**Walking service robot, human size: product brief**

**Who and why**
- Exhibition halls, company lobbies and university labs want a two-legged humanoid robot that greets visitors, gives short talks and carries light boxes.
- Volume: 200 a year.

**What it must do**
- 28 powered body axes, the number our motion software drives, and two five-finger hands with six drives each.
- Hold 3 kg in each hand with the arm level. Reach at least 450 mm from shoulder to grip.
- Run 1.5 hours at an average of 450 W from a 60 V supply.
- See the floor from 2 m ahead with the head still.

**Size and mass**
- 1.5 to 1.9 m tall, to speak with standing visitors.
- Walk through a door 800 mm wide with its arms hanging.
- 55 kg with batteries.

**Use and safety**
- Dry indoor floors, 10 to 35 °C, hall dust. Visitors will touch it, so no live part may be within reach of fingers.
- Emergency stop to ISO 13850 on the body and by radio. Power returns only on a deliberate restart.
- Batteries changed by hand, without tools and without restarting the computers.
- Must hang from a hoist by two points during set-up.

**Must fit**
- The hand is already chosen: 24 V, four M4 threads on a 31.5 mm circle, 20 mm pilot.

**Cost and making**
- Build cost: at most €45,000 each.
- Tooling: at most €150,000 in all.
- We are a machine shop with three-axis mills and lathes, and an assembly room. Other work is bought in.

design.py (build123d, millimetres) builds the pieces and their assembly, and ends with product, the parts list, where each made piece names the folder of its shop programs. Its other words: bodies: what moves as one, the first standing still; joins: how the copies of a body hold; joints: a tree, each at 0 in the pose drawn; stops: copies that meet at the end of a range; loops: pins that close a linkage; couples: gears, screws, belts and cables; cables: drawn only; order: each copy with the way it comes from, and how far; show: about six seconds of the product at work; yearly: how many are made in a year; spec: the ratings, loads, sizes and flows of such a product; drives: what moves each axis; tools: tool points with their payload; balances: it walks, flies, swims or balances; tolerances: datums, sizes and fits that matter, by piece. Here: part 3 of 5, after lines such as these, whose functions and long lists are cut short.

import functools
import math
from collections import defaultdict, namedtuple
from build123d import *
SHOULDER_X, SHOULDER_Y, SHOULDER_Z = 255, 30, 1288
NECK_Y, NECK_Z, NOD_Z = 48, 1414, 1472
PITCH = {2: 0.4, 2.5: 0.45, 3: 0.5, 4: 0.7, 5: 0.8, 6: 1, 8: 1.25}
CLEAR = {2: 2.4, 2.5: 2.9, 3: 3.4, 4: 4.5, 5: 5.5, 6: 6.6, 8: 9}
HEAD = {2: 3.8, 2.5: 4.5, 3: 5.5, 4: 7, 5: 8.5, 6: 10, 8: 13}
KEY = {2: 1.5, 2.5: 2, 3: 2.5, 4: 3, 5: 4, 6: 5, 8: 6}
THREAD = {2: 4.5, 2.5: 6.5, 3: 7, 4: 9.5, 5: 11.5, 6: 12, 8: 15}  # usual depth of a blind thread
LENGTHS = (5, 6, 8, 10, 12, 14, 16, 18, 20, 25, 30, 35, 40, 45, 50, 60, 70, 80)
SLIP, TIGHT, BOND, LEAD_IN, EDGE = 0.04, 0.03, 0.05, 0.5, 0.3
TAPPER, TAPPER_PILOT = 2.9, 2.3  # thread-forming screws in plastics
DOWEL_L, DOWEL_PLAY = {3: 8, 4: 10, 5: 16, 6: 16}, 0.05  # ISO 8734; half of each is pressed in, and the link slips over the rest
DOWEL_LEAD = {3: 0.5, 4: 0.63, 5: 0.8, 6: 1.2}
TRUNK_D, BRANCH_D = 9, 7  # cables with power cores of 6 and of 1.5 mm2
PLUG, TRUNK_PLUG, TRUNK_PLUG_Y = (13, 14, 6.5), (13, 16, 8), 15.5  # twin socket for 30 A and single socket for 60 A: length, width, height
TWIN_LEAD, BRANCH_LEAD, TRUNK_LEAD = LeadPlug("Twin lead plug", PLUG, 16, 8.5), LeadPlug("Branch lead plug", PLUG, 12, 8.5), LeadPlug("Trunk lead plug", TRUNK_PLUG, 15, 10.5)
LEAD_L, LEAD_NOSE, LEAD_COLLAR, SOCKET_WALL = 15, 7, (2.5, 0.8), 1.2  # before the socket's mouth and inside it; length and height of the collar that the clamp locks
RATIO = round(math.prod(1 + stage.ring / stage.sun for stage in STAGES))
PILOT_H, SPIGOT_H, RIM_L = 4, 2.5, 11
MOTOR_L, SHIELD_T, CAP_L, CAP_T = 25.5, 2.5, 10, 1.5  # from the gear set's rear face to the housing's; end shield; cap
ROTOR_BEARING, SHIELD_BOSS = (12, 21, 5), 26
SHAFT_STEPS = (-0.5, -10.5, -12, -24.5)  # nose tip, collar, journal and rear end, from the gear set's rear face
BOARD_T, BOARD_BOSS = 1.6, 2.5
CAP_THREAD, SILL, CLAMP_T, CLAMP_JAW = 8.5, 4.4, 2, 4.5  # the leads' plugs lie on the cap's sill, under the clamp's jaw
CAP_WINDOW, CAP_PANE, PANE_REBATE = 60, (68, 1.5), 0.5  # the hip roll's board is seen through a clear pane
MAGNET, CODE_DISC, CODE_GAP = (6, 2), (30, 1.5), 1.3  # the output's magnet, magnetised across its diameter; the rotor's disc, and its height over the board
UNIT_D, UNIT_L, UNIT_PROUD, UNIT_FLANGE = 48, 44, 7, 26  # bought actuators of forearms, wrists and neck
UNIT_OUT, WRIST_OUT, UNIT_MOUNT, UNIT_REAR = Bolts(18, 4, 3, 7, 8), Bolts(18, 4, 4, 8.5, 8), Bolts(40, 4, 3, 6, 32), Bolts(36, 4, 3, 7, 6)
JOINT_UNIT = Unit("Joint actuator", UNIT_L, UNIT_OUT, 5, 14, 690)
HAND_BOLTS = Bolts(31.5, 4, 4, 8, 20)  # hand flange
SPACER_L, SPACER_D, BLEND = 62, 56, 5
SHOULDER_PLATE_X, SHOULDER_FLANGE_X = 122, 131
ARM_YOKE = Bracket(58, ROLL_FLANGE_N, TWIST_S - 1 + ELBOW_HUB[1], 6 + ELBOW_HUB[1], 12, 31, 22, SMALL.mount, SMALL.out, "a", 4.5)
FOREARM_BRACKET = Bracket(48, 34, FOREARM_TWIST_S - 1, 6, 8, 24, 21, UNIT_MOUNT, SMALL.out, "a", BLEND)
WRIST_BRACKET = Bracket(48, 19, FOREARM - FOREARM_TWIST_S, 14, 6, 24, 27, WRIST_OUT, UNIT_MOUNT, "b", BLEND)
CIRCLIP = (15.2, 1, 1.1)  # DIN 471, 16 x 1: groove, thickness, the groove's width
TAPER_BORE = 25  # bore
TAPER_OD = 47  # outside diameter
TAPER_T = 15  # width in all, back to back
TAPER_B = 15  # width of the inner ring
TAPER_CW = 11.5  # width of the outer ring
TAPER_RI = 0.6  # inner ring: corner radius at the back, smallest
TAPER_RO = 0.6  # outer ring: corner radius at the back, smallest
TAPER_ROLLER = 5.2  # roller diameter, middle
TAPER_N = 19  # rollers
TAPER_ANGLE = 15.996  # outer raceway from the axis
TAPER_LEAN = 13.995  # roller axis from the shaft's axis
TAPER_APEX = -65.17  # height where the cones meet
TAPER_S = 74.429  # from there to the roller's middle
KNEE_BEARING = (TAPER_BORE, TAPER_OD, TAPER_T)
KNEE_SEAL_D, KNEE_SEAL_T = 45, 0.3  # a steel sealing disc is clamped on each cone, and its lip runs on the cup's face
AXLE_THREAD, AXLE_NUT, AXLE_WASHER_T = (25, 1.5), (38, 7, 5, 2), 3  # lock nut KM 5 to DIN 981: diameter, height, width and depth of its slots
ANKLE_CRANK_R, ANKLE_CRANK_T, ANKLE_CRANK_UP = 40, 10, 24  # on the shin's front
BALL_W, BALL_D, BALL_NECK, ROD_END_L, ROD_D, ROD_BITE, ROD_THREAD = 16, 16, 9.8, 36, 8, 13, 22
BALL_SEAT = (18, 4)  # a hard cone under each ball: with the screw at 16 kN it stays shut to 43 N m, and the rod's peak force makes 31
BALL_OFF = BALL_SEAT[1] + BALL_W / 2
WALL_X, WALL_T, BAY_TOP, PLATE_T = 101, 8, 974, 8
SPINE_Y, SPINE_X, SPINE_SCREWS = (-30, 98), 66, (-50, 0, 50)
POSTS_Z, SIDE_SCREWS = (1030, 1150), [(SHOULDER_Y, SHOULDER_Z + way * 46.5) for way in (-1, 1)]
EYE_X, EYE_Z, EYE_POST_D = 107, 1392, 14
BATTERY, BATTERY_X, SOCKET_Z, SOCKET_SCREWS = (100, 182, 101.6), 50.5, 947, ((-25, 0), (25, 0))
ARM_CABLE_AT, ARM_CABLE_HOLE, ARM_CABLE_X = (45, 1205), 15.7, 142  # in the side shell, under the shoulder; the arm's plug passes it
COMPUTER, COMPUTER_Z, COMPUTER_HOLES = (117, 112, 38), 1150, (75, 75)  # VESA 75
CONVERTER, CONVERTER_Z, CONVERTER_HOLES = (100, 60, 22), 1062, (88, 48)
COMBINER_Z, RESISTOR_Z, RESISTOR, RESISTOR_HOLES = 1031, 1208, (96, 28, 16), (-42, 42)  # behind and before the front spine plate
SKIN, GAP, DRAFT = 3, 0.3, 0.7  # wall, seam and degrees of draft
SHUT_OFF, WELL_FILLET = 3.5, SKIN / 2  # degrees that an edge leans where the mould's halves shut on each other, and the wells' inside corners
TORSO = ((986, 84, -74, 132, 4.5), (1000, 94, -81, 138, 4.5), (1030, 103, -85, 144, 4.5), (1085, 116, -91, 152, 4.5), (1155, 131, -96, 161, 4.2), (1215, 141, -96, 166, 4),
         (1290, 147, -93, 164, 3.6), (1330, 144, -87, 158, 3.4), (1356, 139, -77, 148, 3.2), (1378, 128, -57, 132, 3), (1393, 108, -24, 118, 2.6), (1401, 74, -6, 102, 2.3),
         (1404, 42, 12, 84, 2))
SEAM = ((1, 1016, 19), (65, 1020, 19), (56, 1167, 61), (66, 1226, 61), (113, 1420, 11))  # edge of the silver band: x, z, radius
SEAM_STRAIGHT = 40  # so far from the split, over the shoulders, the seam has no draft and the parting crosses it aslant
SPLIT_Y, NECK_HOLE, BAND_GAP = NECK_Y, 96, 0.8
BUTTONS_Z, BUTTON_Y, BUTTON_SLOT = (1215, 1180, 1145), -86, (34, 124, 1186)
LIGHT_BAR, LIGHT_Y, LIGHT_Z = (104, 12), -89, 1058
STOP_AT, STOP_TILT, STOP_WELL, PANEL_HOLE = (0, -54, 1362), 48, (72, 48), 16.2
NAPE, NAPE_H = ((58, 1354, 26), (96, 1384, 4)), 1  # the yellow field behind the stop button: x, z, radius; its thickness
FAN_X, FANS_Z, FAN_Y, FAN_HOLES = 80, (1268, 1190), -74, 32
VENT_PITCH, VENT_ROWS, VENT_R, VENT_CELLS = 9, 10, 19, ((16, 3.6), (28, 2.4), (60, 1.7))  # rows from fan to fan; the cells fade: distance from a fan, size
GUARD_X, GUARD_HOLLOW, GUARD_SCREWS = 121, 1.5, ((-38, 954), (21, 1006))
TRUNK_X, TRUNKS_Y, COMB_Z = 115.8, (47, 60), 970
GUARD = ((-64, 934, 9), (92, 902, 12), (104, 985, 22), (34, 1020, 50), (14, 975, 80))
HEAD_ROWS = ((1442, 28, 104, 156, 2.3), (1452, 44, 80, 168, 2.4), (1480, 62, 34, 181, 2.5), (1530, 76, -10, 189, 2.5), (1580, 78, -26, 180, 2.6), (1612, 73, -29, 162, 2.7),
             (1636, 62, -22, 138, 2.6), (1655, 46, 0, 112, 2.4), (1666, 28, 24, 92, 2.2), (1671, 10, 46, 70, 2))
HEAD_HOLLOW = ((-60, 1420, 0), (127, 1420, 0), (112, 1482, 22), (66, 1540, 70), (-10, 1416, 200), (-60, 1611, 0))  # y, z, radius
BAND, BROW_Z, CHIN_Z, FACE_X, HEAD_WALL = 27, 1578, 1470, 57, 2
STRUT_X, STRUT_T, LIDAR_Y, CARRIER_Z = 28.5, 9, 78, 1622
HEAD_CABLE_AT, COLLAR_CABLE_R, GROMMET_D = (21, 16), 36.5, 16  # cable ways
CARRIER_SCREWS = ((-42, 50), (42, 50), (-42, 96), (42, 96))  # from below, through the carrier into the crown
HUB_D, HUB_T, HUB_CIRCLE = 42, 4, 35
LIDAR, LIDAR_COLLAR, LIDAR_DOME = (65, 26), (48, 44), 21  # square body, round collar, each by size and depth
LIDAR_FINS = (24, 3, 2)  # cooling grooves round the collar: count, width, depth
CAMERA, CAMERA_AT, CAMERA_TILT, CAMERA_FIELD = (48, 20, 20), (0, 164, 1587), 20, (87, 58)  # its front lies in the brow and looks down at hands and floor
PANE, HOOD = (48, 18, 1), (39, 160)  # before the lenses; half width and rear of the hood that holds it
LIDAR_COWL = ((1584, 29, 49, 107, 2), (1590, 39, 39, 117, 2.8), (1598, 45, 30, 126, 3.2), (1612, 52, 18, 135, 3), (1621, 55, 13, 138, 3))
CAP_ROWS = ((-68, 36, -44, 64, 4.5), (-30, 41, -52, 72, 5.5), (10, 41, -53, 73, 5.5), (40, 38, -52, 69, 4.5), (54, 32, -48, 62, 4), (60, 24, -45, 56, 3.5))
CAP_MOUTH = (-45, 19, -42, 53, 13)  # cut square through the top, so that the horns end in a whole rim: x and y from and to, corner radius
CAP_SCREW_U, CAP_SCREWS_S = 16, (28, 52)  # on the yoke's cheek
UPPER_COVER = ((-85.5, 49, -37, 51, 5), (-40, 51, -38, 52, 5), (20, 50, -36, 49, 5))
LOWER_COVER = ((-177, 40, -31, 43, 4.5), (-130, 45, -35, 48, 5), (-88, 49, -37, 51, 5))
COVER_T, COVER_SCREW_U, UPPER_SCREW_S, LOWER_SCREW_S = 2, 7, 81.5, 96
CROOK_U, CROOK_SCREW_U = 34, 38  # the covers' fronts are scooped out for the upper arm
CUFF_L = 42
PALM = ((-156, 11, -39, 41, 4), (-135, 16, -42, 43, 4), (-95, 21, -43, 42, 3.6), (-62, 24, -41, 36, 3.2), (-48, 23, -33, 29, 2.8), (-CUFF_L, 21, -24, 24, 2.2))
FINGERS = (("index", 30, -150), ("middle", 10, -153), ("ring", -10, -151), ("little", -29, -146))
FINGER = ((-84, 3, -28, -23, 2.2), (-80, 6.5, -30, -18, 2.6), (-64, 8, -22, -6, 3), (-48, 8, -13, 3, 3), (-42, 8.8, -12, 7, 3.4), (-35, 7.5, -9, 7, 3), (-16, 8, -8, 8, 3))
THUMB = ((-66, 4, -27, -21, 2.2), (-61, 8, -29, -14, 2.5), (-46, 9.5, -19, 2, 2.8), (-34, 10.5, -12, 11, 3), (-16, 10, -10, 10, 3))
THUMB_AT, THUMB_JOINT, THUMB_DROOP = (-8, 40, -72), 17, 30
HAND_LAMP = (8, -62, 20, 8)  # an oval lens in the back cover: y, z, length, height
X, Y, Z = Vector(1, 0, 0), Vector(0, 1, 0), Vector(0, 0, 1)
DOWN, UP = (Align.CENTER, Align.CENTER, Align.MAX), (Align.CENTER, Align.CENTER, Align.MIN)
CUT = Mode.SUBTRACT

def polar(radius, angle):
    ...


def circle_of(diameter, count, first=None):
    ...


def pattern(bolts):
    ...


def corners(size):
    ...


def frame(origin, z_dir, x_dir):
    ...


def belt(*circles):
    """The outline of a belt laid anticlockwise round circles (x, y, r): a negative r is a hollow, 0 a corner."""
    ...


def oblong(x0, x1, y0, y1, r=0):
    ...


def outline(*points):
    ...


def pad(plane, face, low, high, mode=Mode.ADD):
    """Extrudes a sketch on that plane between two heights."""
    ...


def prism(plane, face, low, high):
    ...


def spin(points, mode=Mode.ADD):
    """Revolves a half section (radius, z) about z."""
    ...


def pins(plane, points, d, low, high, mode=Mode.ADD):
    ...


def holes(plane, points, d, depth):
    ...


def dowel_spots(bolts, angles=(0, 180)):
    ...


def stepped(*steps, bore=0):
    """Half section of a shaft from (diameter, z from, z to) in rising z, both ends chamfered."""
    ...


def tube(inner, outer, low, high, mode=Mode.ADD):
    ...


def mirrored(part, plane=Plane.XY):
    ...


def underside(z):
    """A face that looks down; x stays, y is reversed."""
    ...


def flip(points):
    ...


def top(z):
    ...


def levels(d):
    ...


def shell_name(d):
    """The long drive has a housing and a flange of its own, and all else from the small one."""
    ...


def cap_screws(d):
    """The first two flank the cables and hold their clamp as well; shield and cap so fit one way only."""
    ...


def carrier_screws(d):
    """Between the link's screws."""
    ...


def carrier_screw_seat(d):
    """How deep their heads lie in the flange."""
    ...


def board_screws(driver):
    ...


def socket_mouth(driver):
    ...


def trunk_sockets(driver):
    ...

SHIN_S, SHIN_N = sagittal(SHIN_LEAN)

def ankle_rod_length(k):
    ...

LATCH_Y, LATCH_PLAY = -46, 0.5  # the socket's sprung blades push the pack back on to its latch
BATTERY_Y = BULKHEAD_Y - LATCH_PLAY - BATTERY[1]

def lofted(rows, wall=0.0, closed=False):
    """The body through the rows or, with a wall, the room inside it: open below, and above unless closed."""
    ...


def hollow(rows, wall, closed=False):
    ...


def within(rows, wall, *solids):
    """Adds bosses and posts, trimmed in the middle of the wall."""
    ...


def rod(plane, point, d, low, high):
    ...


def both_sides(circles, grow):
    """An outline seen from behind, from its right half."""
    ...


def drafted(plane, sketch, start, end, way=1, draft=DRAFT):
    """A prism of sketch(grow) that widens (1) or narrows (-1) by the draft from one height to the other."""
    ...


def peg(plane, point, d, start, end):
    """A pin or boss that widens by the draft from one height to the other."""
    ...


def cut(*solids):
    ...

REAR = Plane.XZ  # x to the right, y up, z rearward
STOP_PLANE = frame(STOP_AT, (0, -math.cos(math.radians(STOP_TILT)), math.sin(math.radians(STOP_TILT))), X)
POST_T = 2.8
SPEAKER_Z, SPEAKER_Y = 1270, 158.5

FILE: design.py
def silver_room(way, gap=0.0):
    """What the silver band takes of the torso, behind the split (1) or before it (-1)."""
    section = lambda h: REAR.offset(way * h - SPLIT_Y) * both_sides(SEAM, gap - max(h, SEAM_STRAIGHT) * math.tan(math.radians(DRAFT)))
    return Solid.make_loft([section(h).outer_wire() for h in (0 if gap else GAP / 2, SEAM_STRAIGHT, 190)], ruled=True)


def roof_holes():
    return [rod(Plane.XY, (x, NECK_Y), d, 1370, 1440) for x, d in ((0, NECK_HOLE), (-EYE_X, EYE_POST_D + 3), (EYE_X, EYE_POST_D + 3))]


def lug_holes(way):
    """x of the outer face, y and z of each screw that holds a silver shell to its spine plate."""
    return [(side * (SPINE_X + POST_T + 0.2), SPINE_Y[way < 0] + PLATE_T / 2, z) for side in (-1, 1) for z in POSTS_Z]


def silver_shell(way, room):
    add(lofted(TORSO))
    cut(room)
    add(silver_room(way), mode=Mode.INTERSECT)
    cut(*roof_holes())
    for x, y, z in lug_holes(way):
        middle = math.copysign(SPINE_X + POST_T / 2 + 0.12, x)
        within(TORSO, SKIN, drafted(REAR, lambda g: oblong(middle - POST_T / 2 - g, middle + POST_T / 2 + g, z - 7 - g, z + 7 + g), -y - 6 * way, -y + 80 * way))


def lug_drills(way):
    return [rod(frame((x, y, z), X * x, Y), (0, 0), CLEAR[3], -POST_T - 1, 0) for x, y, z in lug_holes(way)]


def fan_screws():
    return [(side * FAN_X + k * FAN_HOLES / 2, z + k * FAN_HOLES / 2) for side in (-1, 1) for z in FANS_Z for k in (-1, 1)]


def vent_cells():
    """The cells' places, by their size."""
    (high, low), cells = FANS_Z, defaultdict(list)
    for j in range(-2, VENT_ROWS + 3):
        z = low + (high - low) * j / VENT_ROWS
        for x in (VENT_PITCH * (k + j % 2 / 2) for k in range(-3, 3)):
            size = next(size for reach, size in VENT_CELLS if min(math.hypot(x, z - fan) for fan in FANS_Z) < reach)
            if math.hypot(x, max(z - high, low - z, 0)) < VENT_R:
                cells[size] += [c for c in ((x - FAN_X, z), (x + FAN_X, z)) if min(math.dist(c, p) for p in fan_screws()) > size + 3.6]
    return cells


def round_floor(well, plane, wall):
    floor = min(well.faces(), key=lambda face: face.center().dot(plane.z_dir))
    return well.fillet(WELL_FILLET + wall, floor.edges())


def button_well(wall=0):
    width, height, middle = BUTTON_SLOT
    slot = lambda g: belt(*((0, middle + way * (height - width) / 2, width / 2 + wall + g) for way in (-1, 1)))
    return round_floor(drafted(REAR, slot, -BUTTON_Y - wall, 105), REAR, wall)


def stop_well(wall=0):
    flare = 0.6  # its lower side runs out level, so that it draws with the shell
    rims = [Wire.make_ellipse(*(size / 2 + flare * h + 1.25 * wall for size in STOP_WELL), STOP_PLANE.offset(h).shift_origin(STOP_PLANE.from_local_coords((0, -flare * h - 0.25 * wall, h)))) for h in (-wall, 26)]
    return round_floor(Solid.make_loft(rims, ruled=True), STOP_PLANE, wall)


def back_room():
    """The room inside the back shell: the backs of the two wells run into its wall with a fillet."""
    room = lofted(TORSO, SKIN, True) - [button_well(SKIN), stop_well(SKIN)]
    wall = max(room.faces(), key=lambda face: face.area)
    return room.fillet(WELL_FILLET, [edge for rim in wall.inner_wires() for edge in rim.edges()])


def back_moulding():
    window = lambda g: oblong(-LIGHT_BAR[0] / 2 - g, LIGHT_BAR[0] / 2 + g, LIGHT_Z - LIGHT_BAR[1] / 2 - g, LIGHT_Z + LIGHT_BAR[1] / 2 + g, 4 + g)
    with BuildPart() as part:
        silver_shell(1, back_room())
        within(TORSO, SKIN, *(peg(REAR, p, 5.8, -FAN_Y, 100) for p in fan_screws()))
        cut(button_well(), stop_well(), drafted(REAR, window, 80, 100))
        pins(REAR, [(0, z) for z in BUTTONS_Z], PANEL_HOLE, -BUTTON_Y - SKIN, -BUTTON_Y, CUT)
        cut(*(rod(REAR, p, TAPPER_PILOT, -FAN_Y, 100) & lofted(TORSO, SKIN + 0.2, True) for p in fan_screws()))
        with BuildSketch(REAR.offset(76)):
            for size, cells in vent_cells().items():
                with Locations(*cells):
                    RegularPolygon(size - 0.15, 6, rotation=30)
        extrude(amount=24, taper=-DRAFT, mode=CUT)
    return part.part


def make_back_shell():
    with BuildPart() as part:
        add(back_moulding())
        cut(*lug_drills(1), rod(STOP_PLANE, (0, 0), PANEL_HOLE, -SKIN, 0))
    return part.part


def make_stop_field():
    """Lies on the back shell round the stop button's well and lines the well, where the button clamps it."""
    with BuildPart() as part:
        add(drafted(REAR, lambda g: both_sides(NAPE, g), -40, 100, -1) & lofted(TORSO, -NAPE_H))
        cut(lofted(TORSO, -BOND) - stop_well(-BOND))
        cut(stop_well(-NAPE_H), rod(STOP_PLANE, (0, 0), PANEL_HOLE, 0, SKIN))
    return part.part


def chest_moulding():
    with BuildPart() as part:
        silver_shell(-1, lofted(TORSO, SKIN, True))
        within(TORSO, SKIN, peg(REAR, (0, SPEAKER_Z), 44, 3 - SPEAKER_Y, -170))
        cut(peg(REAR, (0, SPEAKER_Z), 40.1, -SPEAKER_Y - 2, 4 - SPEAKER_Y))
        pins(REAR, [(x, SPEAKER_Z + z) for x, z in [(0, 0), *circle_of(14, 6), *circle_of(28, 12)]], 3, -190, -140, CUT)
    return part.part


def make_chest_shell():
    with BuildPart() as part:
        add(chest_moulding())
        cut(*lug_drills(-1))
    return part.part

def side_screws():
    """y, z and the x of the face that each well stands on: two on the shoulder plate, two on the upper lugs of back and chest, which so come off alone."""
    return [(*p, SHOULDER_PLATE_X + PLATE_T) for p in SIDE_SCREWS] + [(y + PLATE_T / 2, POSTS_Z[1], SPINE_X + POST_T + 0.3) for y in SPINE_Y]


SHOULDER_RING = (84, 77, 151, 149)  # outside, recess, x of its rim and of its floor
INTAKE_AT, INTAKE_LEAN, INTAKE_PITCH, INTAKE_HOLES = (-49, 996), 72, 6, 16  # two staggered rows of air holes behind the hip guard


def side_trim():
    """What is cut from the side shell's lower edge: a slope for the draft, and room for the hip guard."""
    opening = lambda g: belt((-54, 960, 2 + g), (130, 960, 2 + g), (100, 1010, 24 + g), (36, 1030, 52 + g), (12, 1020, 46 + g))
    foot = TORSO[0][0] + 0.2
    return [prism(REAR, outline((-20, 940), (200, 940), (200, foot + 200 * math.tan(math.radians(SHUT_OFF))), (0, foot), (-20, foot)), -200, 200),
            drafted(Plane.YZ, lambda g: opening(g - 1), 72, 140, draft=SHUT_OFF)]


def side_wells():
    """What is sunk into the side shell from outside."""
    _, recess, _, floor = SHOULDER_RING
    return [peg(Plane.YZ, (SHOULDER_Y, SHOULDER_Z), recess, floor, 160), *(peg(Plane.YZ, (y, z), 6.6, x + SKIN, 160) for y, z, x in side_screws())]


@functools.cache
def make_right_side_shell():
    ring, _, rim, floor = SHOULDER_RING
    with BuildPart() as part:
        add(lofted(TORSO))
        add([peg(Plane.YZ, (SHOULDER_Y, SHOULDER_Z), ring, rim, 130), peg(Plane.YZ, ARM_CABLE_AT, ARM_CABLE_HOLE + 5.3, ARM_CABLE_X, 130)])
        cut(lofted(TORSO, SKIN, True), peg(Plane.YZ, (SHOULDER_Y, SHOULDER_Z), ring - 2 * SKIN, floor - SKIN, 130))
        pad(REAR, oblong(GAP, 200, 900, 1420), -200, 200, Mode.INTERSECT)
        for tool in (silver_room(1, BAND_GAP), silver_room(-1, BAND_GAP), *side_trim()):
            cut(tool)
        within(TORSO, SKIN, *(peg(Plane.YZ, (y, z), 10.4, x, 160) for y, z, x in side_screws()))
        cut(*side_wells(), peg(Plane.YZ, ARM_CABLE_AT, ARM_CABLE_HOLE, 125, 160))
        pins(Plane.YZ, [(SHOULDER_Y, SHOULDER_Z)], SPACER_D + 4, floor - SKIN, floor, CUT)
        cut(*(rod(Plane.YZ, (y, z), CLEAR[3], x, x + SKIN) for y, z, x in side_screws()))
        pins(frame((0, *INTAKE_AT), X, (0, *polar(1, INTAKE_LEAN))), [(k * INTAKE_PITCH / 2, k % 2 * 5) for k in range(INTAKE_HOLES)], 3.4, 70, 120, CUT)
    return part.part


def make_left_side_shell():
    return mirrored(make_right_side_shell(), Plane.YZ)


def make_right_hip_guard():
    """x forward, y up, z outward from the bay wall."""
    stand = GUARD_X - WALL_X - WALL_T
    with BuildPart() as part:
        pad(Plane.XY, belt(*GUARD), stand, stand + 4)
        chamfer(part.edges().group_by(Axis.Z)[-1], 2)
        pad(Plane.XY, belt(*((y, z, r - 5) for y, z, r in GUARD)), stand, stand + GUARD_HOLLOW, CUT)
        pins(Plane.XY, GUARD_SCREWS, 11, 0, stand + GUARD_HOLLOW)
        pad(Plane.XY, oblong(TRUNKS_Y[0] - 8, TRUNKS_Y[1] + 8, COMB_Z - 4, COMB_Z + 4, 2), 0, stand + GUARD_HOLLOW)  # a comb grips the leg's cables
        for y in TRUNKS_Y:
            pad(Plane.XZ.offset(-COMB_Z), belt((y, -5, TRUNK_D / 2 - 0.1), (y, TRUNK_X - WALL_X - WALL_T, TRUNK_D / 2 - 0.1)), -5, 5, CUT)
        holes(top(stand + 4), GUARD_SCREWS, CLEAR[3], stand + 4)
        holes(top(stand + 4), GUARD_SCREWS, 7, 2)
    return part.part


def make_left_hip_guard():
    return mirrored(make_right_hip_guard())


def head_line(grow):
    """Side view of what lies under the head's silver band (0), or under its crown (BAND)."""
    rear, _, *arcs, nape = HEAD_HOLLOW
    if grow:
        return belt(rear, (220, rear[1], 0), (220, BROW_Z + grow - BAND, 0), (164 + grow - BAND, BROW_Z + grow - BAND, 0), *((y, z, r + grow) for y, z, r in arcs[1:]), (nape[0], nape[1] + grow, 0))
    return belt(*HEAD_HOLLOW)


def face_window(grow=0):
    return belt((FACE_X - 18, BROW_Z - 26, 18 + grow), (18 - FACE_X, BROW_Z - 26, 18 + grow), (-28, CHIN_Z + 16, 16 + grow), (28, CHIN_Z + 16, 16 + grow))


CAMERA_FRONT = frame(CAMERA_AT, (0, *polar(1, -CAMERA_TILT)), -X)  # y up, z along the view
CAMERA_FOOT = frame(CAMERA_FRONT.from_local_coords((0, -CAMERA[1] / 2, -CAMERA[2] / 2)), -CAMERA_FRONT.y_dir, X)
LIDAR_HOLES, CAMERA_HOLES = (48, 36), ((-16, 0), (16, 0))


def hood_plan(grow=0.0):
    return oblong(-HOOD[0] - grow, HOOD[0] + grow, HOOD[1] - grow, 200 + grow, 5 + grow)


def camera_hood():
    """Fills the notch in the crown's brow, with a seat for the pane and a funnel as wide as the camera's field."""
    (width, height, depth), spread = CAMERA, [math.tan(math.radians(angle / 2)) for angle in CAMERA_FIELD]
    window = lambda half_w, half_h: oblong(-half_w, half_w, -half_h, half_h, 3)
    floor = 1.5 + PANE[2]
    add(prism(Plane.XY, hood_plan(-3 * GAP), BROW_Z - 7, 1620) & lofted(HEAD_ROWS, 0.2, True))
    pins(CAMERA_FOOT, CAMERA_HOLES, 10, 0, 14)
    pad(CAMERA_FRONT, oblong(-width / 2 - GAP, width / 2 + GAP, -height / 2, height / 2 + GAP, 1), -depth - 1, floor, CUT)
    cut(Solid.make_loft([(CAMERA_FRONT.offset(floor + h) * window(21 + h * spread[0], 6 + h * spread[1])).outer_wire() for h in (-0.5, 30)], ruled=True))
    pins(CAMERA_FOOT, CAMERA_HOLES, CLEAR[3], 0, 3, CUT)
    pins(CAMERA_FOOT, CAMERA_HOLES, 6.4, 3, 20, CUT)


def make_camera_window():
    with BuildPart() as part:
        pad(Plane.XY, oblong(-PANE[0] / 2, PANE[0] / 2, -PANE[1] / 2, PANE[1] / 2, 2), 0, PANE[2])
    return part.part


def make_head_frame():
    """Band, face, cowl and struts are hollow, and open to the room under the crown."""
    w, pocket = HEAD_WALL, LIDAR[0] / 2 + 1
    strut = belt((NECK_Y, NOD_Z, 21), (66, 1570, -26), (80, 1618, 0), (-23, 1618, 0), (70, 1604, 88))
    strut_room = belt((NECK_Y - 11, NOD_Z + 37, 17), (66, 1570, -26 - w), (66, 1622, 0), (-15, 1622, 0), (70, 1604, 85))
    arch = belt((-STRUT_X - 1, 1618, 0), (-STRUT_X - 1, 1570, 0), (10 - STRUT_X, 1588, -10), (STRUT_X - 10, 1588, -10), (STRUT_X + 1, 1570, 0), (STRUT_X + 1, 1618, 0))
    with BuildPart(mode=Mode.PRIVATE) as room:
        add(lofted(HEAD_ROWS, w, True))
        pad(Plane.YZ, belt(*((y, z, r + w) for y, z, r in HEAD_HOLLOW)), -100, 100, CUT)
        pad(REAR, face_window(w), -220, -100, CUT)
        pad(Plane.XY, oblong(-100, 100, 0, 220), 1400, HEAD_ROWS[0][0] + w + 1, CUT)
    with BuildPart() as part:
        add(lofted(HEAD_ROWS))
        pad(Plane.YZ, head_line(BAND), -100, 100, Mode.INTERSECT)
        pad(Plane.YZ, head_line(0), -100, 100, CUT)
        for side in (-1, 1):
            pad(Plane.YZ, strut, *sorted((side * STRUT_X, side * (STRUT_X + STRUT_T))))
        add(prism(Plane.YZ, strut, -STRUT_X - 2, STRUT_X + 2) & prism(REAR, arch, -6, 30))
        add(lofted(LIDAR_COWL))
        cut(room.part)
        cut(lofted(LIDAR_COWL, w) & prism(Plane.XY, oblong(-60, 60, 0, 150), LIDAR_COWL[0][0] + w, 1630))
        for side in (-1, 1):
            pad(Plane.YZ, strut_room, *sorted((side * (STRUT_X + 2), side * (STRUT_X + STRUT_T - 2))), CUT)
        camera_hood()
        pad(REAR, face_window(), -220, -100, CUT)
        pad(Plane.XY, oblong(-pocket, pocket, LIDAR_Y - pocket, LIDAR_Y + pocket, 15), CARRIER_Z - LIDAR[1] - 1, 1640, CUT)
        holes(top(CARRIER_Z), [(0, LIDAR_Y)], LIDAR_COLLAR[0] + 1, 45)
        add([rod(Plane.XY, p, 10, 1590, CARRIER_Z) & lofted(LIDAR_COWL, w / 2) for p in CARRIER_SCREWS])
        holes(top(CARRIER_Z), CARRIER_SCREWS, CLEAR[3], 3)
        holes(top(CARRIER_Z - 3), CARRIER_SCREWS, 6.4, 35)
        holes(top(1630), [HEAD_CABLE_AT], 14, 40)
        pins(REAR, [(side * 56, 1497) for side in (-1, 1)], 4, -138, -130, CUT)  # the powder runs out of the cheeks here
        pins(Plane.YZ, [(NECK_Y, NOD_Z)], 28, -60, 0, CUT)
        pins(Plane.YZ, [(NECK_Y, NOD_Z)], 20, 0, 60, CUT)
        pins(Plane.YZ, [(NECK_Y + y, NOD_Z + z) for y, z in circle_of(HUB_CIRCLE, 4)], TAPPER_PILOT, -40, 40, CUT)
    return part.part


def under_crown():
    return prism(Plane.YZ, head_line(BAND + 0.1), -100, 100)


def brow_notch():
    return drafted(Plane.XY, hood_plan, BROW_Z - 8, 1620, -1)


def make_head_crown():
    with BuildPart() as part:
        add(lofted(HEAD_ROWS))
        cut(under_crown())
        cut(lofted(HEAD_ROWS, HEAD_WALL, True), brow_notch())
        within(HEAD_ROWS, HEAD_WALL, *(peg(Plane.XY, p, 6, CARRIER_Z + 2, 1670) for p in CARRIER_SCREWS))
        holes(underside(CARRIER_Z + 2), flip(CARRIER_SCREWS), TAPPER_PILOT, 11)
    return part.part


def make_sensor_carrier():
    with BuildPart() as part:
        pad(Plane.XY, belt((-42, 50, 6), (42, 50, 6), (42, 96, 6), (-42, 96, 6)), 0, 2)
        holes(top(2), [*CARRIER_SCREWS, *((x, LIDAR_Y + y) for x, y in corners(LIDAR_HOLES))], CLEAR[3], 2)
        holes(top(2), [(0, LIDAR_Y)], 24, 2)
    return part.part


def make_right_shoulder_cap():
    """About the shoulder's centre: x outward, y forward, z up the arm."""
    cheek = ARM_YOKE.reach + ARM_YOKE.thick_b
    spots = [(u, -s) for u, s in ((CAP_SCREW_U, CAP_SCREWS_S[1]), (CAP_SCREW_U, CAP_SCREWS_S[0]))]
    with BuildPart() as part:
        hollow(CAP_ROWS, 2.5, True)
        pad(Plane.XY, oblong(*CAP_MOUTH), 40, 62, CUT)
        pad(REAR, belt((60, -80, 0), (60, 70, 0), (-8, 42, 18), (-14, -4, 16), (0, -36, -10), (6, -80, 0)), -100, 100, Mode.INTERSECT)
        pad(Plane.YZ, belt((-21, -2, 8), (52, -2, 8), (60, 90, 0), (-29, 90, 0)), -60, 60, CUT)
        within(CAP_ROWS, 2.5, *(rod(REAR, p, 10, -100, -cheek) for p in spots))
        pins(REAR, spots, CLEAR[3], -cheek - 4, -cheek, CUT)
        pins(REAR, spots, 6.6, -100, -cheek - 4, CUT)
    return part.part


def make_left_shoulder_cap():
    return mirrored(make_right_shoulder_cap(), Plane.YZ)


def half_cover(rows, side_view, crook, floor, screw_s, half, front_u):
    """The half of a forearm cover on the +x side; z runs up the forearm to the elbow. crook: side view of the scoop, by how far it is grown; floor: its wall."""
    with BuildPart() as part:
        hollow(rows, COVER_T)
        if floor:
            within(rows, COVER_T, prism(Plane.YZ, crook(floor), -5, CROOK_U + floor))
        for way, u in ((1, front_u), (-1, COVER_SCREW_U)):
            face, at = frame((0, way * half, 0), Y * way, X * -way), (-way * u, -screw_s)
            within(rows, COVER_T, rod(face, at, 7.4, 0, 40))
            pins(face, [at], CLEAR[3], 0, 40, CUT)
            pins(face, [at], 5.9, 6, 40, CUT)
        pad(Plane.YZ, crook(0), -5, CROOK_U, CUT)
        pad(Plane.YZ, side_view, GAP / 2, 60, Mode.INTERSECT)
    return part.part


def make_elbow_cover_a():
    side_view = belt((-60, -90, 0), (70, -90, 0), (70, -62, 0), (51, -55, -7), (38, 12, 6), (0, 13, 6), (-20, -38, -6), (-60, -47, 0))
    return half_cover(UPPER_COVER, side_view, lambda g: oblong(20, 80, -90, 30), 0, UPPER_SCREW_S, FOREARM_BRACKET.width / 2, CROOK_SCREW_U)


def make_elbow_cover_b():
    return mirrored(make_elbow_cover_a(), Plane.YZ)


def make_wrist_cover_a():
    side_view = belt((-60, -80, 0), (-60, -116, 0), (-18, -122, -6), (-2, -167, 9), (30, -169, 7), (45, -150, -6), (70, -144, 0), (70, -80, 0))
    crook = lambda g: belt((28 - g, -70, 0), (34.5, -84, 6 + g), (41, -128, 6 + g), (80, -128, 6 + g), (80, -70, 0))
    return half_cover(LOWER_COVER, side_view, crook, COVER_T, LOWER_SCREW_S, WRIST_BRACKET.width / 2, COVER_SCREW_U)


def make_wrist_cover_b():
    return mirrored(make_wrist_cover_a(), Plane.YZ)


# ================================================================ bought parts
def make_cap_screw(m, length):
    with BuildPart() as part:
        spin([(0, -length), (m / 2, -length), (m / 2, 0), (HEAD[m] / 2, 0), (HEAD[m] / 2, m), (0, m)])
        with BuildSketch(top(m)):
            RegularPolygon(KEY[m] / 2, 6, major_radius=False)
        extrude(amount=-0.55 * m, mode=CUT)
    return part.part


def make_button_screw(m, length):
    with BuildPart() as part:
        spin([(0, -length), (m / 2, -length), (m / 2, 0), (0.94 * m, 0), (0.94 * m, 0.12 * m), (0.45 * m, 0.55 * m), (0, 0.55 * m)])
        with BuildSketch(top(0.55 * m)):
            RegularPolygon(0.31 * m, 6, major_radius=False)
        extrude(amount=-0.35 * m, mode=CUT)
    return part.part


def make_tapping_screw(length):
    with BuildPart() as part:
        spin([(0, -length), (0.3, -length), (TAPPER / 2, 2.3 - length), (TAPPER / 2, 0), (2.75, 0), (2.75, 1.4), (1.8, 2.4), (0, 2.4)])
    return part.part


def make_nut(across, bore, height):
    with BuildPart() as part:
        with BuildSketch():
            RegularPolygon(across / 2, 6, major_radius=False)
            Circle(bore / 2, mode=CUT)
        extrude(amount=height)
    return part.part


def make_pin(d, length):
    with BuildPart() as part:
        Cylinder(d / 2, length, align=UP)
    return part.part


def make_dowel(d):
    lead = DOWEL_LEAD[d]
    with BuildPart() as part:
        pins(Plane.XY, [(0, 0)], d, lead, DOWEL_L[d])
        fillet(part.edges().sort_by(Axis.Z)[-1], 0.08 * d)  # the end that is struck
        Cone(d / 2 - lead * math.tan(math.radians(15)), d / 2, lead, align=UP)
    return part.part


def make_flanged_bush(bush):
    inner, outer, end = bush.bore / 2, bush.d / 2, 1 - bush.length
    with BuildPart() as part:
        spin([(inner, end), (outer - EDGE, end), (outer, end + 0.6), (outer, 0), (bush.flange / 2, 0), (bush.flange / 2, 0.95), (inner, 0.95)])
    return part.part


def make_taper_outer_ring():
    slope = math.tan(math.radians(TAPER_ANGLE))
    with BuildPart() as ring:
        Cylinder(TAPER_OD / 2, TAPER_CW, align=(Align.CENTER, Align.CENTER, Align.MIN))
        fillet(ring.edges().filter_by(GeomType.CIRCLE).sort_by(Axis.Z)[0], TAPER_RO)
        Cone(0.04 - TAPER_APEX * slope, 0.04 + (TAPER_CW - TAPER_APEX) * slope, TAPER_CW, align=(Align.CENTER, Align.CENTER, Align.MIN), mode=Mode.SUBTRACT)
    return ring.part


def make_taper_inner_ring():
    half = math.radians(TAPER_ANGLE - TAPER_LEAN)  # the roller's own taper
    slope = math.tan(math.radians(TAPER_LEAN) - half)
    long = 0.68 * TAPER_B
    low, high = TAPER_T - 0.87 * TAPER_B, TAPER_T - 0.19 * TAPER_B  # the raceway lies between two ribs
    r_low, r_high = (low - TAPER_APEX) * slope + 0.05, (high - TAPER_APEX) * slope + 0.05
    cage = (TAPER_BORE + TAPER_OD) / 4 + 0.2 * TAPER_ROLLER
    flare = 0.41 * TAPER_B * math.tan(math.radians(TAPER_LEAN))
    with BuildPart() as ring:
        with Locations((0, 0, (low + high) / 2)):
            Cone(cage - flare, cage + flare, 0.82 * TAPER_B)
            Cone(cage - flare - 0.12 * TAPER_ROLLER, cage + flare - 0.12 * TAPER_ROLLER, 0.82 * TAPER_B, mode=Mode.SUBTRACT)
        with Locations(*[Rot(0, 0, 360 * k / TAPER_N) * Pos(0, 0, TAPER_APEX) * Rot(0, TAPER_LEAN, 0) * Pos(0, 0, TAPER_S) for k in range(TAPER_N)]):
            Cone((TAPER_S - long / 2) * math.tan(half), (TAPER_S + long / 2) * math.tan(half), long)
        with BuildSketch(Plane.XZ):
            Polygon((TAPER_BORE / 2, TAPER_T - TAPER_B), (r_low + 0.12 * TAPER_ROLLER, TAPER_T - TAPER_B), (r_low + 0.12 * TAPER_ROLLER, low), (r_low, low), (r_high, high),
                    (r_high + 0.35 * TAPER_ROLLER, high), (r_high + 0.35 * TAPER_ROLLER, TAPER_T), (TAPER_BORE / 2, TAPER_T), align=None)
        revolve(axis=Axis.Z)
        fillet(ring.edges().filter_by(GeomType.CIRCLE).group_by(Axis.Z)[-1].sort_by(SortBy.RADIUS)[0], TAPER_RI)
    return ring.part


def make_knee_seal():
    """z = 0 lies on the cone's back."""
    bore, rim, t, lip = KNEE_BEARING[0] / 2, KNEE_SEAL_D / 2, KNEE_SEAL_T, TAPER_CW - TAPER_T + SLIP
    with BuildPart() as part:
        spin([(bore, 0), (rim - t, 0), (rim - t, lip), (rim, lip), (rim, t), (bore, t)])
    return part.part


def make_knee_nut():
    d, height, width, depth = AXLE_NUT
    with BuildPart() as part:
        spin([(AXLE_THREAD[0] / 2, 0), (d / 2 - 3, 0), (d / 2, 1.7), (d / 2, height), (AXLE_THREAD[0] / 2, height)])
        with PolarLocations(d / 2, 4):
            Box(2 * depth, width, height, align=UP, mode=CUT)
    return part.part


def make_circlip():
    groove, thick, _ = CIRCLIP
    lugs = [polar(groove / 2 + 1.9, angle) for angle in (-17, 17)]
    with BuildPart() as part:
        pins(Plane.XY, [(-0.4, 0)], groove + 3.6, 0, thick)
        pins(Plane.XY, lugs, 3.6, 0, thick)
        holes(top(thick), [(0, 0)], groove, thick)
        holes(top(thick), lugs, 1.7, thick)
        pad(Plane.XY, oblong(0, groove, -0.9, 0.9), 0, thick, CUT)
    return part.part


CLIP_W, CLIP_T, CLIP_BEND, CLIP_HOLE, CLIP_ARM, CLIP_END, CLIP_LEGS = 10, 1.2, 1, 4.4, 11.5, 16.5, 2.6


def make_cable_clip():
    """The cable runs along y over the origin, and the screw stands at +x."""
    r, b = (BRANCH_D + CLIP_T) / 2, CLIP_BEND + CLIP_T / 2  # to the middle of the band: the loop, the upper leg's bend
    loop, upper = r + CLIP_T / 2, CLIP_LEGS - CLIP_T / 2
    fall = math.degrees(math.asin((loop - upper - b) / (r + b)))
    bend = polar(r + b, fall)[0]
    with BuildPart() as part:
        with BuildLine(Plane.XZ) as path:
            Line((CLIP_END, CLIP_T / 2), (0, CLIP_T / 2))
            CenterArc((0, loop), r, -90, -270 - fall)
            CenterArc((bend, upper + b), b, 180 - fall, 90 + fall)
            Line((bend, upper), (CLIP_END, upper))
        with BuildSketch(frame((CLIP_END, 0, CLIP_T / 2), -X, Y)):
            Rectangle(CLIP_W, CLIP_T)
        sweep(path=path.line)
        holes(top(CLIP_W / 2), [(CLIP_ARM, 0)], CLIP_HOLE, CLIP_W)
        fillet(part.edges().filter_by(Axis.Z).group_by(Axis.X)[-1], 0.4 * CLIP_W)
    return part.part


def make_lifting_eye():
    with BuildPart() as part:
        spin([(0, -10), (3, -10), (3, 0), (7, 0), (6, 4), (0, 4)])
        with Locations(Plane.YZ.shift_origin((0, 0, 12))):
            Torus(8, 2.5)
    return part.part


def make_battery_pack():
    """Its rear face is y = 0, its underside z = 0."""
    width, length, height = BATTERY
    latch = LATCH_Y - BATTERY_Y
    with BuildPart() as part:
        pad(REAR, oblong(-width / 2, width / 2, 0, height, 5), -length, 0)
        pad(REAR, oblong(-width / 2 + 6, width / 2 - 6, 6, height - 6, 4), -1, 0, CUT)
        pad(Plane.YZ, outline((latch, height), (latch + 8, height), (latch, height + 1.1)), -12, 12)  # the sprung latch stands 3 high; it is drawn as a low barb
        pad(REAR, oblong(-15, 15, 52, 64, 2), -1, 7)
        with Locations(REAR.offset(3).shift_origin((0, -3, 38))):
            Torus(18, 2.6)  # ring pull
        pins(REAR, [(x, height - 16) for x in range(-24, 25, 12)], 3, -1, 0)  # charge lamps
    return part.part


def make_battery_socket():
    with BuildPart() as part:
        pad(Plane.XY, oblong(-19.9, 19.9, -8.9, 8.9, 7), -PLATE_T - LATCH_PLAY, 0)
        pad(Plane.XY, oblong(-29, 29, -12, 12, 4), 0, 5)
        holes(top(5), SOCKET_SCREWS, CLEAR[3], 5)
    return part.part


def make_computer():
    (width, height, depth), face = COMPUTER, top(COMPUTER[2])
    with BuildPart() as part:
        pad(Plane.XY, oblong(-width / 2, width / 2, -height / 2, height / 2, 10), 0, depth)
        holes(underside(0), corners(COMPUTER_HOLES), 4, 8)
        for k in range(-3, 4):
            pad(face, oblong(12 * k - 3, 12 * k + 3, -height, height), -5, 0, CUT)  # fins
    return part.part


def make_converter():
    width, height, depth = CONVERTER
    with BuildPart() as part:
        pad(Plane.XY, oblong(-width / 2, width / 2, -height / 2, height / 2, 3), 0, 3)
        pad(Plane.XY, oblong(-38, 38, -height / 2, height / 2, 3), 3, depth)
        holes(top(3), corners(CONVERTER_HOLES), CLEAR[3], 3)
    return part.part


def footed(width, height, d=0):
    """A unit on a foot with two screw holes 38 apart."""
    with BuildPart() as part:
        pad(Plane.XY, oblong(-width / 2, width / 2, -24, 24, 4), 0, 3)
        pad(Plane.XY, oblong(-width / 2, width / 2, -14, 14, d or 2), 3, height)
        holes(top(3), [(0, -19), (0, 19)], CLEAR[3], 3)
    return part.part


def make_contactor():
    return footed(40, 50, 12)


def make_main_fuse():
    return footed(20, 24)


def make_auxiliary_fuse():
    return footed(16, 20)


def make_pack_combiner():
    return footed(28, 22)


def make_brake_resistor():
    length, width, height = RESISTOR
    with BuildPart() as part:
        pad(Plane.XY, oblong(-length / 2, length / 2, -width / 2, width / 2, 2), 0, 3)
        pad(Plane.XY, oblong(12 - length / 2, length / 2 - 12, -width / 2, width / 2), 3, height)
        holes(top(3), [(x, 0) for x in RESISTOR_HOLES], CLEAR[3], 3)
    return part.part


def make_inertial_unit():
    return footed(30, 14)


def make_stop_receiver():
    return footed(26, 18)


def make_fan():
    with BuildPart() as part:
        pad(Plane.XY, oblong(-20, 20, -20, 20, 3), 0, 10)
        tube(20, 38, 0, 10, CUT)
        for k in range(3):
            pad(frame((0, 0, 0), Z, (*polar(1, 120 * k + 10), 0)), oblong(9, 19.5, -1.5, 1.5), 0, 10)
        holes(top(10), corners((FAN_HOLES, FAN_HOLES)), CLEAR[3], 10)
    return part.part


def make_push_button():
    with BuildPart() as part:
        spin([(0, -24), (7, -24), (7, -15), (8, -15), (8, 0), (9, 0), (9, 1.2), (8, 2), (6.2, 2), (6.2, 1.4), (6, 2.3), (0, 2.3)])
    return part.part


def make_stop_button_body():
    with BuildPart() as part:
        spin([(0, -28), (7.8, -28), (7.8, -10), (8, -10), (8, 0), (22, 0), (22, 17), (19, 17), (19, 4), (0, 4)])  # with its guard ring
    return part.part


def make_stop_button_head():
    with BuildPart() as part:
        spin([(0, 4), (7, 4), (7, 13), (15, 13), (15, 22), (12, 26), (0, 27)])
    return part.part


def make_light_bar():
    with BuildPart() as part:
        pad(Plane.XY, oblong(0.1 - LIGHT_BAR[0] / 2, LIGHT_BAR[0] / 2 - 0.1, 0.1 - LIGHT_BAR[1] / 2, LIGHT_BAR[1] / 2 - 0.1, 4), -9, 0)
    return part.part


def make_loudspeaker():
    with BuildPart() as part:
        spin([(0, -5.5), (9, -5.5), (9, -3), (20, -2.5), (20, 0), (18, 0), (6, -2), (0, -1)])
    return part.part


def make_lidar_body():
    half = LIDAR[0] / 2
    with BuildPart() as part:
        pad(Plane.XY, oblong(-half, half, -half, half, 14), -LIDAR[1], 0)
        pins(Plane.XY, [(0, 0)], LIDAR_COLLAR[0], -LIDAR_COLLAR[1], -LIDAR[1])
        count, width, depth = LIDAR_FINS
        with Locations((0, 0, -LIDAR[1])), PolarLocations(LIDAR_COLLAR[0] / 2, count):
            Box(2 * depth, width, LIDAR_COLLAR[1] - LIDAR[1] - 2, align=DOWN, mode=CUT)
        holes(top(0), corners(LIDAR_HOLES), 3, 6)
    return part.part


def make_lidar_window():
    with BuildPart() as part:
        with Locations((0, 0, -LIDAR_COLLAR[1])):
            Sphere(LIDAR_DOME, arc_size1=-90, arc_size2=0, align=DOWN)
    return part.part


def make_depth_camera():
    """Its front is z = 0, and y is up."""
    width, height, depth = CAMERA
    with BuildPart() as part:
        pad(Plane.XY, oblong(-width / 2, width / 2, -height / 2, height / 2, 3), -depth, 0)
        pins(Plane.XY, [(x, 0) for x in (-14, 0, 14)], 8, 0, 1)
        holes(frame((0, -height / 2, -depth / 2), -Y, X), CAMERA_HOLES, 3, 6)
    return part.part


def make_hand_cuff():
    with BuildPart() as part:
        spin(stepped((UNIT_D, -CUFF_L, 0), (HAND_BOLTS.pilot - SLIP, 0, SPIGOT_H)))
        holes(top(0), pattern(HAND_BOLTS), 4, HAND_BOLTS.depth)
    return part.part


FINGER_W, FINGER_R, FINGER_PIN = 11, 7.5, 4
THUMB_R, THUMB_H = 9, 22


def make_right_palm():
    with BuildPart() as part:
        add(lofted(PALM))
        cut(prism(Plane.YZ, oblong(-60, 60, -140, -CUFF_L - 4), 5, 5.8) - lofted(PALM, 0.6))  # seam of the back cover
        y, z, length, height = HAND_LAMP
        pad(Plane.YZ, belt(*((y + way * (length - height) / 2, z, height / 2) for way in (-1, 1))), 0, max(row[1] for row in PALM) + 0.5)
        for _, y, z in FINGERS:
            pad(REAR, oblong(-30, 30, -180, z + FINGER_R + 2), -y - FINGER_W / 2 - 0.2, FINGER_W / 2 + 0.2 - y, CUT)
            pins(REAR, [(0, z)], FINGER_PIN + 0.06, -y - FINGER_W / 2 - 2.2, FINGER_W / 2 + 2.2 - y, CUT)
        x, y, z = THUMB_AT
        pad(Plane.XY, oblong(-60, x + THUMB_R + 2, y - THUMB_R - 4, 80), z - THUMB_H / 2 - 0.2, z + THUMB_H / 2 + 0.2, CUT)
        pins(Plane.XY, [(x, y)], 11, z - THUMB_H / 2 - 5, z - THUMB_H / 2 - 0.2)
        pins(Plane.XY, [(x, y)], 11, z + THUMB_H / 2 + 0.2, z + THUMB_H / 2 + 5)
        pins(Plane.XY, [(x, y)], FINGER_PIN + 0.06, z - THUMB_H / 2 - 2.2, z + THUMB_H / 2 + 2.2, CUT)
    return part.part


def make_left_palm():
    return mirrored(make_right_palm(), Plane.YZ)


def digit(rows):
    """A finger about its knuckle, which runs along x; it curls toward -y. Its outer joint lies where it is widest."""
    z, half, y0, y1, _ = max(rows, key=lambda row: row[1])
    with BuildPart() as part:
        add(lofted(rows))
        pad(Plane.YZ, oblong(y1 - 5, y1 + 5, z - 0.6, z + 0.6), -20, 20, CUT)
        pins(Plane.YZ, [((y0 + y1) / 2, z)], FINGER_PIN + 1, -half - 0.3, half + 0.3)
        pad(Plane.YZ, belt((0, 0, FINGER_R), (0, -20, 5)), -FINGER_W / 2, FINGER_W / 2)
        pins(Plane.YZ, [(0, 0)], FINGER_PIN, -FINGER_W / 2 - 2, FINGER_W / 2 + 2)
    return part.part


def make_finger():  # its outer joint is drawn fixed
    return digit(FINGER)


def make_thumb():
    return digit(THUMB)


def make_thumb_base():
    """About its swing axis z; the thumb's knuckle lies THUMB_JOINT along y."""
    with BuildPart() as part:
        pad(Plane.XY, belt((0, 0, THUMB_R), (9, THUMB_JOINT + 6, 0), (-9, THUMB_JOINT + 6, 0)), -THUMB_H / 2, THUMB_H / 2)
        pins(Plane.XY, [(0, 0)], FINGER_PIN, -THUMB_H / 2 - 2, THUMB_H / 2 + 2)
        pad(Plane.XY, oblong(-FINGER_W / 2 - 0.2, FINGER_W / 2 + 0.2, THUMB_JOINT - FINGER_R - 1, 40), -20, 20, CUT)
        pins(Plane.YZ, [(THUMB_JOINT, 0)], FINGER_PIN + 0.06, -FINGER_W / 2 - 2.2, FINGER_W / 2 + 2.2, CUT)
    return part.part


# ================================================================ where each copy stands, what joins it and how it goes in
PLACES, BODIES, FASTENERS = defaultdict(list), {"torso": []}, {}
JOINS, JOINTS, STOPS, DRIVES, COUPLES, LOOPS, CABLES, TOOLS, GROUPS, SOCKETS, WIRING = [], [], [], [], [], [], [], [], [], {}, {}


Lead = namedtuple("Lead", "body at heading")
PATCH = "nylon patch"  # locks the screws that pass through ABS and PC-ABS, which liquid thread lock would crack
SPARE_SOCKETS = {"hip roll": (0, -TRUNK_PLUG_Y), "hip yaw": (0,), "hip pitch": (0,), "knee crank": (-TRUNK_PLUG_Y,), "shoulder pitch": (-TRUNK_PLUG_Y,)}  # these take no lead


def xyz(v):
    return [round(c, 4) for c in Vector(v)]


def join(a, b, how):
    JOINS.append([a, b, how])


def group(name, *steps):
    """Lists what is built aside, and gives its name for the step that brings it."""
    GROUPS.append({"group": name, "steps": [step for item in steps for step in (item if isinstance(item, list) else [item])]})
    return "@" + name


def first(*copies):
    return {"put": list(copies)}


def angle_frame(origin, inward, toward):
    return frame(origin, inward, toward.cross(inward))

class Half:
    """Takes places as they are on the robot's right, and mirrors them for its left."""

    def __init__(self, side, name):
        self.side, self.name = side, name

    def __call__(self, v):
        v = Vector(v)
        return Vector(self.side * v.X, v.Y, v.Z)

    def called(self, name):
        return name if name == "torso" else f"{self.name} {name}".strip()

    def put(self, piece, plane, body, across="y"):
        """across: the piece's own axis along which it is symmetric, or along which its left version is mirrored."""
        piece = piece.replace("Right", self.name.capitalize())
        x_dir, z_dir = (self(v) * (self.side if across == axis else 1) for v, axis in ((plane.x_dir, "x"), (plane.z_dir, "z")))
        PLACES[piece].append(Location(frame(self(plane.origin), z_dir, x_dir)))
        BODIES.setdefault(self.called(body), []).append(copy := f"{piece}-{len(PLACES[piece])}")
        return copy

    def bring(self, copies, way, travel=40):
        return {"put": copies if isinstance(copies, list) else [copies], "from": xyz(self(way).normalized()), "travel": travel}

    def screws(self, plane, points, m, grip, body, depth=None, kind="Cap screw", lock="thread lock"):
        """Screws whose heads bear on that plane: the longest that the thread takes."""
        length = max(n for n in LENGTHS if n <= grip + (depth or THREAD[m]) - 1.5 * PITCH[m] + 1e-6)
        FASTENERS[name := f"{kind} M{m}x{length}, {lock}"] = {"bought": f"{'ISO4762' if kind == 'Cap screw' else 'ISO7380'} M{m}x{length}", "finish": "blackened steel"}
        return self.bring([self.put(name, plane.shift_origin(plane.from_local_coords(p)), body) for p in points], plane.z_dir, length + 2)

    def tappers(self, plane, points, length, body):
        FASTENERS[name := f"Tapping screw {TAPPER}x{length}"] = {"bought": f"TAPPING {TAPPER}x{length}"}
        return self.bring([self.put(name, plane.shift_origin(plane.from_local_coords(p)), body) for p in points], plane.z_dir, length + 2)

    def bolt(self, face, bolts, grip, body):
        """The screws through a plate into a drive's face or flange."""
        return self.screws(face.offset(grip), pattern(bolts), bolts.m, grip, body, bolts.depth)

    def dowels(self, plane, points, d, holder, body):
        """Pressed half-way into the face of that copy."""
        copies = [self.put(f"Dowel {d}x{DOWEL_L[d]}", plane.shift_origin(plane.from_local_coords(p)).offset(-DOWEL_L[d] / 2), body) for p in points]
        for copy in copies:
            join(copy, holder, "press")
        return self.bring(copies, plane.z_dir, 20)

    def hinge(self, name, on, moves, at, axis, reach=None, **more):
        JOINTS.append({"name": self.called(name), "type": "hinge", "on": self.called(on), "moves": self.called(moves), "at": xyz(self(at)), "axis": xyz(self(axis) * self.side),
                       **({"range": list(reach)} if reach else {}), **more})

    def driven(self, joint, by, rated, peak, speed, **more):
        DRIVES.append({"joint": self.called(joint), "by": by, "rated": rated, "peak": peak, "speed": speed, **more})

    def bearing(self, name, plane, outer_body, inner_body):
        return [self.put(f"{name} outer ring", plane, outer_body), self.put(f"{name} inner ring", plane, inner_body)]

    def socket(self, name, plane, point, body, run, leads=()):
        """point: where its cables come out, or, with leads, the lower edge of their plugs' tails. run: how far they go straight."""
        SOCKETS[self.called(name)] = (self.called(body), self(plane.from_local_coords(point)), self(plane.x_dir), self(plane.y_dir), self(plane.z_dir), run, leads)

    def wiring(self, name):
        """The steps that plug a drive's leads in and clamp them."""
        return WIRING[self.called(name)]

    def cable(self, d, *stops, finish="black rubber"):
        """Each stop is (body, point) or (body, point, heading); a missing heading follows the neighbours. A stop that is a Lead is mirrored already."""
        spots = [s if isinstance(s, Lead) else Lead(self.called(s[0]), self(s[1]), self(s[2]) if len(s) > 2 else None) for s in stops]
        through = []
        for before, here, after in zip(spots[:1] + spots, spots, spots[1:] + spots[-1:]):
            runs = [v for v in (here.at - before.at, after.at - here.at) if v.length]
            heading = here.heading or sum((v / v.length ** 2 for v in runs), Vector())
            through.append([here.body, xyz(here.at), xyz(heading.normalized())])
        CABLES.append({"d": d, "finish": finish, "through": through})

    def leaves(self, name, across=0):
        """From a plug's tail, radially."""
        body, at, out, side, axis, run, leads = SOCKETS[self.called(name)]
        middle = next((lead.height / 2 for y, lead in leads if abs(across - y) < lead.width / 2), 0)
        return [Lead(body, at + side * across - axis * middle + out * r, out) for r in sorted({0, run})]

    def enters(self, *socket):
        return [Lead(body, at, -heading) for body, at, heading in reversed(self.leaves(*socket))]

    def behind(self, name):
        """A thin lead that branches off in a twin plug, and leaves by the back of its tail."""
        body, at, out, _, axis, *_ = SOCKETS[self.called(name)]
        return Lead(body, at - out * 5 - axis * TWIN_LEAD.height, -axis)

    def drive(self, joint, d, at, axis, case_x, flange_x, case, output, sense, ratio=1, plate=0):
        """Builds one drive aside. Gives its group, its motor, and the steps that screw its face and its flange to their links. plate: its link's thickness, where that reaches past the flange."""
        z, rotor, name, driver = levels(d), f"{joint} rotor", self.called(joint), d.driver
        fixed, moving = frame(at, axis, case_x), frame(at, axis, flange_x)
        part = lambda piece, plane, body: self.put(f"{d.name} {piece}", plane, body)
        motor, carried = (plane.offset((1 - d.rows) * d.bearing[2]) for plane in (fixed, moving))
        electric = lambda piece, plane: self.put((driver.prefix + piece).capitalize(), plane, case)
        rear = lambda level, x=0, y=0: frame(fixed.from_local_coords((x, y, level)), -axis, case_x)
        shell, out, seal = self.put(f"{shell_name(d)} housing", fixed, case), self.put(f"{shell_name(d)} output flange", moving, output), part("output seal", fixed, case)
        crossed = [self.bearing(f"{d.name} crossed roller bearing", fixed.offset(z.bearing - (k + 1) * d.bearing[2]), case, output) for k in range(d.rows)]
        gears = [part("ring gear", motor, case), part("planet carrier", carried, output), part("sun gear", motor, rotor)]
        lock = part("lock ring", fixed.offset(z.motor), case)
        stator, magnets, end = part("stator", motor, case), part("rotor", motor, rotor), part("end shield", motor, case)
        shaft, mouth = self.put("Rotor shaft", fixed.offset(z.motor), rotor), z.motor + SHAFT_STEPS[2]
        bearings = [self.bearing("Rotor bearing", fixed.offset(mouth - k * ROTOR_BEARING[2]), case, rotor) for k in (2, 1)]
        ring = self.put("Motor encoder ring", fixed.offset(mouth - 2 * ROTOR_BEARING[2]), rotor)
        quill = part("encoder quill", fixed.offset(z.shield + MAGNET[1]), output)  # pressed through the carrier until it stops on the flange
        cup, disc = (self.put(piece, fixed.offset(z.shield), output) for piece in ("Magnet cup", "Output encoder magnet"))
        board, cooler, face = electric("driver board", rear(z.board)), electric("thermal pad", fixed.offset(z.board)), z.board - BOARD_T
        plugs = [electric("motor socket", rear(face)), self.put("Drive plug", rear(face, driver.plug_r), case), *(self.put("Trunk plug", rear(face, *p), case) for p in trunk_sockets(driver))]
        lid = self.put("Open drive cap", fixed, case) if joint == "hip roll" else part("drive cap", motor, case)
        if joint == "hip roll":
            join(pane := self.put("Drive window", rear(z.cap + PANE_REBATE), case), lid, "glue")
            lid = group(f"{name} cap", first(lid), self.bring(pane, -axis))
        for a, b in ((seal, shell), (quill, gears[1]), (magnets, shaft), *((outer, end) for outer, _ in bearings), *((inner, shaft) for _, inner in bearings)):
            join(a, b, "press")
        for a, b in ((gears[0], shell), (gears[1], out), (gears[2], shaft), (stator, shell), (ring, shaft), (cup, quill), (disc, cup)):  # retaining compound; the carrier's pins and the sun's flat take the torque
            join(a, b, "glue")
        join(cooler, end, "glue")  # the pad clings by its own tack, and the board squeezes it
        for plug in plugs:
            join(plug, board, "solder")
        self.hinge(rotor, case, rotor, at, sense)
        COUPLES.append({"follows": self.called(rotor), "drive": name, "ratio": RATIO * ratio, "between": [gears[2], gears[1 if ratio > 0 else 0]], "unit": True})
        self.socket(joint, fixed, (socket_mouth(driver) + LEAD_L, 0, z.shield - SILL), case, 0, driver.leads)
        behind = lambda copies: self.bring(copies, -axis, 90)
        hub = group(f"{name} output", first(out), self.dowels(moving, dowel_spots(d.out), d.out.dowel, out, output))
        core = group(f"{name} rotor", first(end), *(self.bring(b, axis) for b in bearings), self.bring(shaft, axis), self.bring(magnets, axis), behind(ring))
        card = group(f"{name} board", first(board), behind(plugs))
        through_cap = lambda spots, over: self.screws(rear(z.cap - over), spots, 2.5, CAP_L + SHIELD_T + over, case, CAP_THREAD, "Button screw")
        drawn_up = d.gears.screws
        whole = group(f"{name} drive", first(shell), self.dowels(fixed.offset(z.face), dowel_spots(d.mount, [0]), d.mount.dowel, shell, case), behind(seal), *map(behind, crossed),
                      self.bring(hub, axis), behind(gears), self.screws(moving.offset(-carrier_screw_seat(d)), carrier_screws(d), drawn_up.m, drawn_up.depth, output, 2), behind(lock),
                      behind(quill), behind(stator), behind(core), behind(cup), behind([disc, cooler]), behind(card),
                      self.screws(rear(face), [(x, -y * self.side) for x, y in board_screws(driver)], 2, BOARD_T, case, 5.2), behind(lid), through_cap(cap_screws(d)[2:], 0))
        leads = [self.put(lead.name, rear(face, socket_mouth(driver), y), case) for y, lead in driver.leads if y not in SPARE_SOCKETS.get(joint, ())]
        WIRING[name] = [self.bring(leads, case_x, LEAD_NOSE + 3), self.bring(part("cable clamp", motor, case), -axis, 20), through_cap(cap_screws(d)[:2], CLAMP_T)]
        mounted = [self.bring(whole, -axis, 110), self.bolt(fixed.offset(z.face), d.mount, (plate or d.proud - 1) - 0.2 - d.mount.m, case)]
        return mounted, [stator, magnets], lambda grip: self.bolt(moving, d.out, grip, output)

    def axis(self, joint, d, at, axis, case_x, flange_x, on, moves, sense, reach, plate=0):
        """A drive that is the joint itself."""
        self.hinge(joint, on, moves, at, sense, reach)
        mounted, motor, bolted = self.drive(joint, d, at, axis, case_x, flange_x, on, moves, sense, plate=plate)
        self.driven(joint, motor, d.rated, d.peak, d.speed)
        return mounted, bolted

    def actuator(self, joint, at, axis, case_x, flange_x, on, moves, sense, reach, by_face=True, kind=JOINT_UNIT):
        fixed, moving = frame(at, axis, case_x), frame(at, axis, flange_x)
        unit = [self.put(f"{kind.name} case", fixed, on), self.put(f"{kind.name} output", moving, moves)]
        self.hinge(joint, on, moves, at, sense, reach)
        self.driven(joint, unit, kind.rated, kind.peak, kind.speed)
        self.socket(joint, fixed, (UNIT_D / 2 - 5, 0, 5.25 - kind.length), on, 6)
        mounted = [self.bring(unit, -axis, 60), self.bolt(fixed.offset(-UNIT_PROUD), UNIT_MOUNT, 2.8, on)] if by_face else self.bring(unit, axis, 60)
        return mounted, lambda grip: self.bolt(moving, kind.out, grip, moves)


RIGHT, LEFT, MIDDLE = Half(1, "right"), Half(-1, "left"), Half(1, "")


def turned(v, axis, angle):
    return v.rotate(Axis((0, 0, 0), axis), angle)


def ankle_rod_group(h, k, name, high, low):
    """One push rod with its two ends; the balls are screwed to crank and foot."""
    along, body, side = (high - low).normalized(), f"{name} rod", X * (-1, 1)[k]
    length, ends = ankle_rod_length(k), []
    bar = h.put(("Long ankle rod", "Short ankle rod")[k], frame((high + low) / 2 - along * length / 2, along, along.cross(Y)), body)
    for centre, way, bore, holder in ((high, along, SHIN_N, f"{name} crank"), (low, -along, side, "foot")):
        eye = frame(centre, way, bore.cross(way))
        nut = h.put("Jam nut", eye.offset(-ROD_END_L - 4), body)
        ends += [h.bring(nut, way), h.bring([h.put("Rod end body", eye, body), h.put("Rod end ball", frame(centre, bore, eye.x_dir), holder)], way)]
    JOINTS.append({"name": h.called(body), "type": "ball", "on": h.called(f"{name} crank"), "moves": h.called(body), "at": xyz(h(high)), "axis": xyz(h(along))})
    LOOPS.append({"between": [h.called(body), h.called("foot")], "type": "ball", "at": xyz(h(low))})
    seats = [h.bring(h.put("Rod end seat", frame(centre - way * BALL_OFF, way, way.cross(Z)), holder), way) for centre, way, holder in ((high, SHIN_N, f"{name} crank"), (low, side, "foot"))]
    stack = BALL_W + BALL_SEAT[1]
    return [*seats, h.bring(group(h.called(body), first(bar), ends), side + SHIN_N, 60),
            h.screws(frame(high + SHIN_N * BALL_W / 2, SHIN_N, X), [(0, 0)], ROD_D, stack, f"{name} crank", ANKLE_CRANK_T + 2),
            h.screws(frame(low + side * BALL_W / 2, side, Y), [(0, 0)], ROD_D, stack, "foot")]
